Subject: 2 inch tantalum sputtering targets

Hello,

We supply consumables to university and company labs that coat wafers in small magnetron sputter guns. They deposit tantalum films for resistors and capacitor electrodes, and tantalum nitride as a copper barrier. We need a 2 inch round sputtering target for them, about 300 a year.

It must drop into the guns they already own. These are set up for a target 50.8 mm across and 6.35 mm thick overall. The seat bores run from 51.0 to 51.8 mm. A screwed retainer ring, bore 44.8 to 48.8 mm, presses on the front with about 1,000 N against a flat, water-cooled copper seat. An earthed shield stands 1.5 to 3 mm in front of the target face.

The guns run at up to 300 W DC, 500 to 600 V, with cooling water at 20 °C. The target should stay below 250 °C, because it heats the wafers. It should last at least 15 hours at full power, since every change means venting the chamber.

Base pressure is 1e-7 mbar and chambers are baked at 150 °C. The gas is argon, sometimes with nitrogen or oxygen. Film purity matters: we need 99.9 % tantalum or better at the sputtered surface, and a target that can be loaded straight from its packing with clean gloves.

We are aiming for 500 euros each. We collect worn targets, so what is left should be worth selling as scrap.

Regards,
Purchasing, thin film supplies

The designer's answer:

**What the gun fixes and what it leaves open**

The gun sets the envelope: 50.8 mm across and 6.35 mm thick. Still open are what fills that envelope, how closely it is made, and how the blank is produced. Four demands settle these.

- **Heat.** Nearly all of the 300 W ends in the front face and leaves through the back. The face area is π/4 × 50.8² = 2,027 mm², so the mean flux is 300 / 20.27 = 14.8 W/cm².
- **Life.** At 500 V, 300 W is 0.6 A. If each ion ejects about 0.6 tantalum atoms, the loss is about 2.4 g/h. The magnets wear a ring-shaped groove, so only about a quarter of the metal is used before it breaks through. Both figures are estimates.
- **Clamping.** 1,000 N bears on a narrow land at the edge of the face.
- **Vacuum.** Nothing may trap gas, melt at bake-out or shed foreign matter.

**Solid metal or a thin face on copper**

Tantalum is the main cost, so the first question is whether to fill the whole thickness with it.

| Option | Life at 300 W | Heat and vacuum | Cost and scrap |
|---|---|---|---|
| Solid tantalum, 6.35 mm | 214 g / 4 / 2.4 g/h = about 22 h | No joint | Most tantalum; clean scrap |
| 3.2 mm tantalum, indium-bonded to copper | About 11 h, under the 15 h asked | Bond near 170 °C; indium melts at 157 °C | Half the tantalum, plus a bonding step; mixed scrap |
| Pressed and sintered tantalum disc, 6.35 mm | Less, by its porosity | Pores can hold gas | Needs a die for only 300 a year |

The bonded target saves metal but fails on life, and its joint would melt at full power. Solid, fully dense tantalum wins. It is ductile enough to clamp directly, conducts the discharge current through its bare back, and is not magnetic, so the gun's field reaches the face.

**Getting 300 W out through a dry joint**

With a conductivity of 57 W/m·K, the drop through the disc is 148,000 × 0.00635 / 57 = 16 K. The clamped contact behind it matters far more. At an estimated 1,000 W/m²·K it drops 148 K, which puts the face near 185 °C. To stay below 250 °C the contact must reach about 700 W/m²·K.

So the back gets the tightest tolerance on the part: flat within 0.02 mm, Ra 0.8 µm or finer. A hollow back would touch at its rim alone. The hot face also domes the disc, by roughly 6.5e-6 × 16 / 6.35 × 25.4² / 2 = 0.005 mm, which lifts the centre and adds to any hollow. The 0.02 mm alone still allows a hollow back, and hardly any heat crosses a gap in vacuum. Before release the back must therefore be specified as crowned by 0.005 to 0.01 mm, so that doming does not leave it hollow when hot; this is not in the model yet.

**Fit in every seat, cold and hot**

The diameter is 50.8 ±0.05 mm. The largest disc, 50.85 mm, has 0.15 mm of play in the tightest seat. From 20 to 200 °C it grows 50.8 × 6.5e-6 × 180 = 0.06 mm, which leaves 0.09 mm even if the cooled seat does not grow at all.

Thickness is 6.35 ±0.05 mm, with the face held to that band from the back, so that the ring clamps evenly. The face is flat to the centre. 

**The land under the ring**

Both edges are broken 0.2 mm × 45°. This removes the burr that could lift the back off its seat or cut the bag. It also costs clamp land: the flat face is 50.4 mm across, so a ring of 48.8 mm bore has 0.8 mm of land when centred.

The worst case is a 50.75 mm disc with 0.3 mm edge breaks, pushed to one side of a 51.8 mm seat. The land there is (50.15 − 48.8) / 2 − 0.525 = 0.15 mm. This is why the edge break may not exceed 0.3 mm. The sum takes the ring as centred on the seat, with a sharp bore edge. The buyer must tell us the real offset and edge; if they use up the 0.15 mm, the front edge break must be held nearer 0.1 mm, which adds up to 0.2 mm of land.

The mean pressure with that disc is 1,000 N / 105 mm² = 9.5 MPa, far below the yield strength of annealed tantalum. The force passes straight through into the seat.

**Spending as little tantalum as possible**

| Piece | Count | Material | Process |
|---|---|---|---|
| Target | 1 | Tantalum, annealed, 99.95 % | Wire-cut from plate, turned in two set-ups, cleaned |

At 300 a year no die pays, and the price aim makes metal yield more important than machine time. Three routes to a blank are open:

- **Slices of bar** are simple, but cross-rolled plate has the more even grain and so wears more evenly.
- **Sawn squares** of 51.8 mm side carry 27 % more metal than the circle, and the lathe turns those corners into chips.
- **Wire-cut circles** leave the waste as solid offcuts that a melter buys back. Cutting is slow, about 50 minutes each, but runs unattended. This is the choice.

The blank is 51.8 mm across, which leaves 0.5 mm a side to turn away the recast skin and traces of wire. The plate is 8 mm ±0.3. A 7 mm plate at its low limit would leave 0.35 mm for both faces together, less than two finishing cuts of 0.2 mm. The price of the thicker plate is a blank of 280 g for a disc of 214 g, so 66 g becomes chips.

**Turned, never ground**

Grit embeds in soft tantalum and would end up in the film, so every surface is turned. A feed of 0.08 mm with a 0.4 mm nose radius gives about 0.08² / (32 × 0.4) = 0.0005 mm, or Ra 0.5 µm.

The back and half the rim are cut first. The finished back then seats in bored soft jaws while the face and the rest of the rim are cut, so the two faces come out parallel. The last pass runs through the centre. The two rim cuts must meet within the jaws' run-out, about 0.02 mm, which the ±0.05 mm on diameter allows.

The plain shape suits this: no holes, steps or pockets, so nothing holds coolant or gas. There is no coating.

**Bought in, and from lathe to gun**

The disc starts as bought, vacuum-annealed tantalum plate with a lot analysis. After turning, the disc is measured out of the jaws, washed in acetone, alcohol and deionised water, dried at 100 °C and sealed in an evacuated bag.

In the gun, the disc is laid on the wiped seat, the retainer is screwed down and the shield refitted. The operator checks that the cathode is not shorted to earth, then pumps down and burns the target in behind the shutter.

**Check against the brief**

| Target | Verdict |
|---|---|
| 50.8 × 6.35 mm, seats 51.0 to 51.8 mm | Met: at least 0.15 mm play cold, 0.09 mm hot |
| Rings of 44.8 to 48.8 mm bore, 1,000 N | Pressure met: 9.5 MPa mean. Land all round not shown: 0.15 mm at the worst place, less the ring's own offset and edge break |
| Shield 1.5 to 3 mm off | Met: flat face, at most 0.05 mm high |
| Below 250 °C at 300 W | Not shown: about 185 °C estimated if the back touches all over; to be tested once a hollow back is ruled out |
| 15 hours at full power | To be tested: about 22 hours estimated |
| 1e-7 mbar, 150 °C bake | To be tested for outgassing; bare, dense metal with no joint or pocket favours it |
| Argon, nitrogen, oxygen | To be tested: nitride or oxide on the face must be burned off before metal films |
| 99.9 % tantalum | Met in the metal: 99.95 %, shown by lot analysis; the surface after turning and cleaning is to be tested |
| Loads straight from the packing | Met: cleaned, dried and bagged |
| Worn target saleable | Met: one uncoated metal |
| 300 a year | Met: 12 lots of 25, 250 h of wire-cutting a year, no dedicated tooling beyond soft jaws |
| 500 euros | Not costed; served by wire-cut blanks, returned offcuts and no bonding. The 280 g blank and the machine time must be priced before release |

The weak spots are the dry thermal contact, the narrow land in the loosest gun, and the groove, which leaves about three quarters of the tantalum unused. Solid metal accepts that last loss in return for life and a joint-free target; the scrap return recovers part of it.

design.py (build123d, millimetres) builds the pieces and their assembly, and ends with product, the parts list, where each made piece names the folder of its shop programs. Its other words: bodies: what moves as one, the first standing still; order: each copy with the way it comes from, and how far; part_of: the larger machine; carries: the load of its use; yearly: how many are made in a year; spec: the ratings, loads, sizes and flows of such a product; tolerances: datums, sizes and fits that matter, by piece.

FILE: design.py
"""Tantalum sputtering target, 2 inch round, for a clamped magnetron gun."""
from build123d import *


MATERIAL = "tantalum"  # bare and annealed; its purity is 99.95 %
DIAMETER = 50.8  # standard target 50.8: enters a gun seat of 51.0 to 51.8
THICKNESS = 6.35  # standard target 6.35: clamped between the gun's cooled seat and its retainer ring
EDGE_BREAK = 0.2  # 0.1 to 0.3, x 45 degrees, on both edges
SIZE_TOLERANCE = 0.05  # plus or minus, on diameter and thickness, so that the ring clamps evenly
BACK_FLATNESS = 0.02  # so that the back lies on the cooled seat all over, not on its rim alone
ROUGHNESS = 0.8  # Ra in micrometres, at most, on face, back and rim

RADIUS = DIAMETER / 2


def make_target():
    """A solid disc: sputter face up, back on z = 0."""
    with BuildPart() as target:
        with BuildSketch():  # the back is flat, to pass heat and current to the seat
            Circle(RADIUS)
        extrude(amount=THICKNESS)  # facing leaves concentric marks 0.002 deep; the face is drawn smooth
        chamfer(target.edges().filter_by(GeomType.CIRCLE), EDGE_BREAK)
    return target.part


if __name__ == "__main__":
    assembly = Compound(children=[
        Location((0, 0, 0)) * make_target(),  # Target-1
    ])

BACK, RIM, FACE = [0, 0, 0], [RADIUS, 0, THICKNESS / 2], [0, 0, THICKNESS]
WORKING_C = [20, 200]  # from idle to full power on a water-cooled seat

product = {
    "name": "Tantalum sputtering target, 2 inch",
    "yearly": 300,
    "part_of": "magnetron sputter gun",
    "pieces": {"Target": {"folder": "target", "material": MATERIAL, "finish": MATERIAL}},
    "bodies": {"target": ["Target-1"]},
    "order": [{"put": ["Target-1"]}],
    "carries": [{"on": ["Target-1"], "newtons": 1000}],  # the gun's retainer ring, which bears on the outer 1 to 3 mm only
    "tolerances": {"Target": {
        "general": "ISO 2768-fH",
        "datums": [BACK, RIM],
        "features": [{"at": BACK, "place": BACK_FLATNESS / 2, "ra": ROUGHNESS},  # about its own plane: its flatness
                     {"at": RIM, "size": [-SIZE_TOLERANCE, SIZE_TOLERANCE], "ra": ROUGHNESS},
                     {"at": FACE, "place": SIZE_TOLERANCE, "ra": ROUGHNESS}]}},
    "spec": {
        "size": [DIAMETER, DIAMETER, THICKNESS],
        "grams": 214,
        "mates": [["Target-1", "target 50.8", BACK, [0, 0, -1]]],
        "vacuum": ["Target-1"],  # lies wholly in the vacuum; it is no wall and seals nothing
        "mbar": 1e-7,  # base pressure; it sputters at 0.001 to 0.13
        "bake_c": 150,
        "wetted": ["Target-1"],  # by gas and plasma only; the cooling water stays in the gun
        "meets": ["Ar plasma", "N2 plasma", "O2 plasma"],
        "range_c": WORKING_C,
        "celsius": WORKING_C,
        "watts": 300,  # the most discharge power; current and heat pass through the back to the gun
    },
}
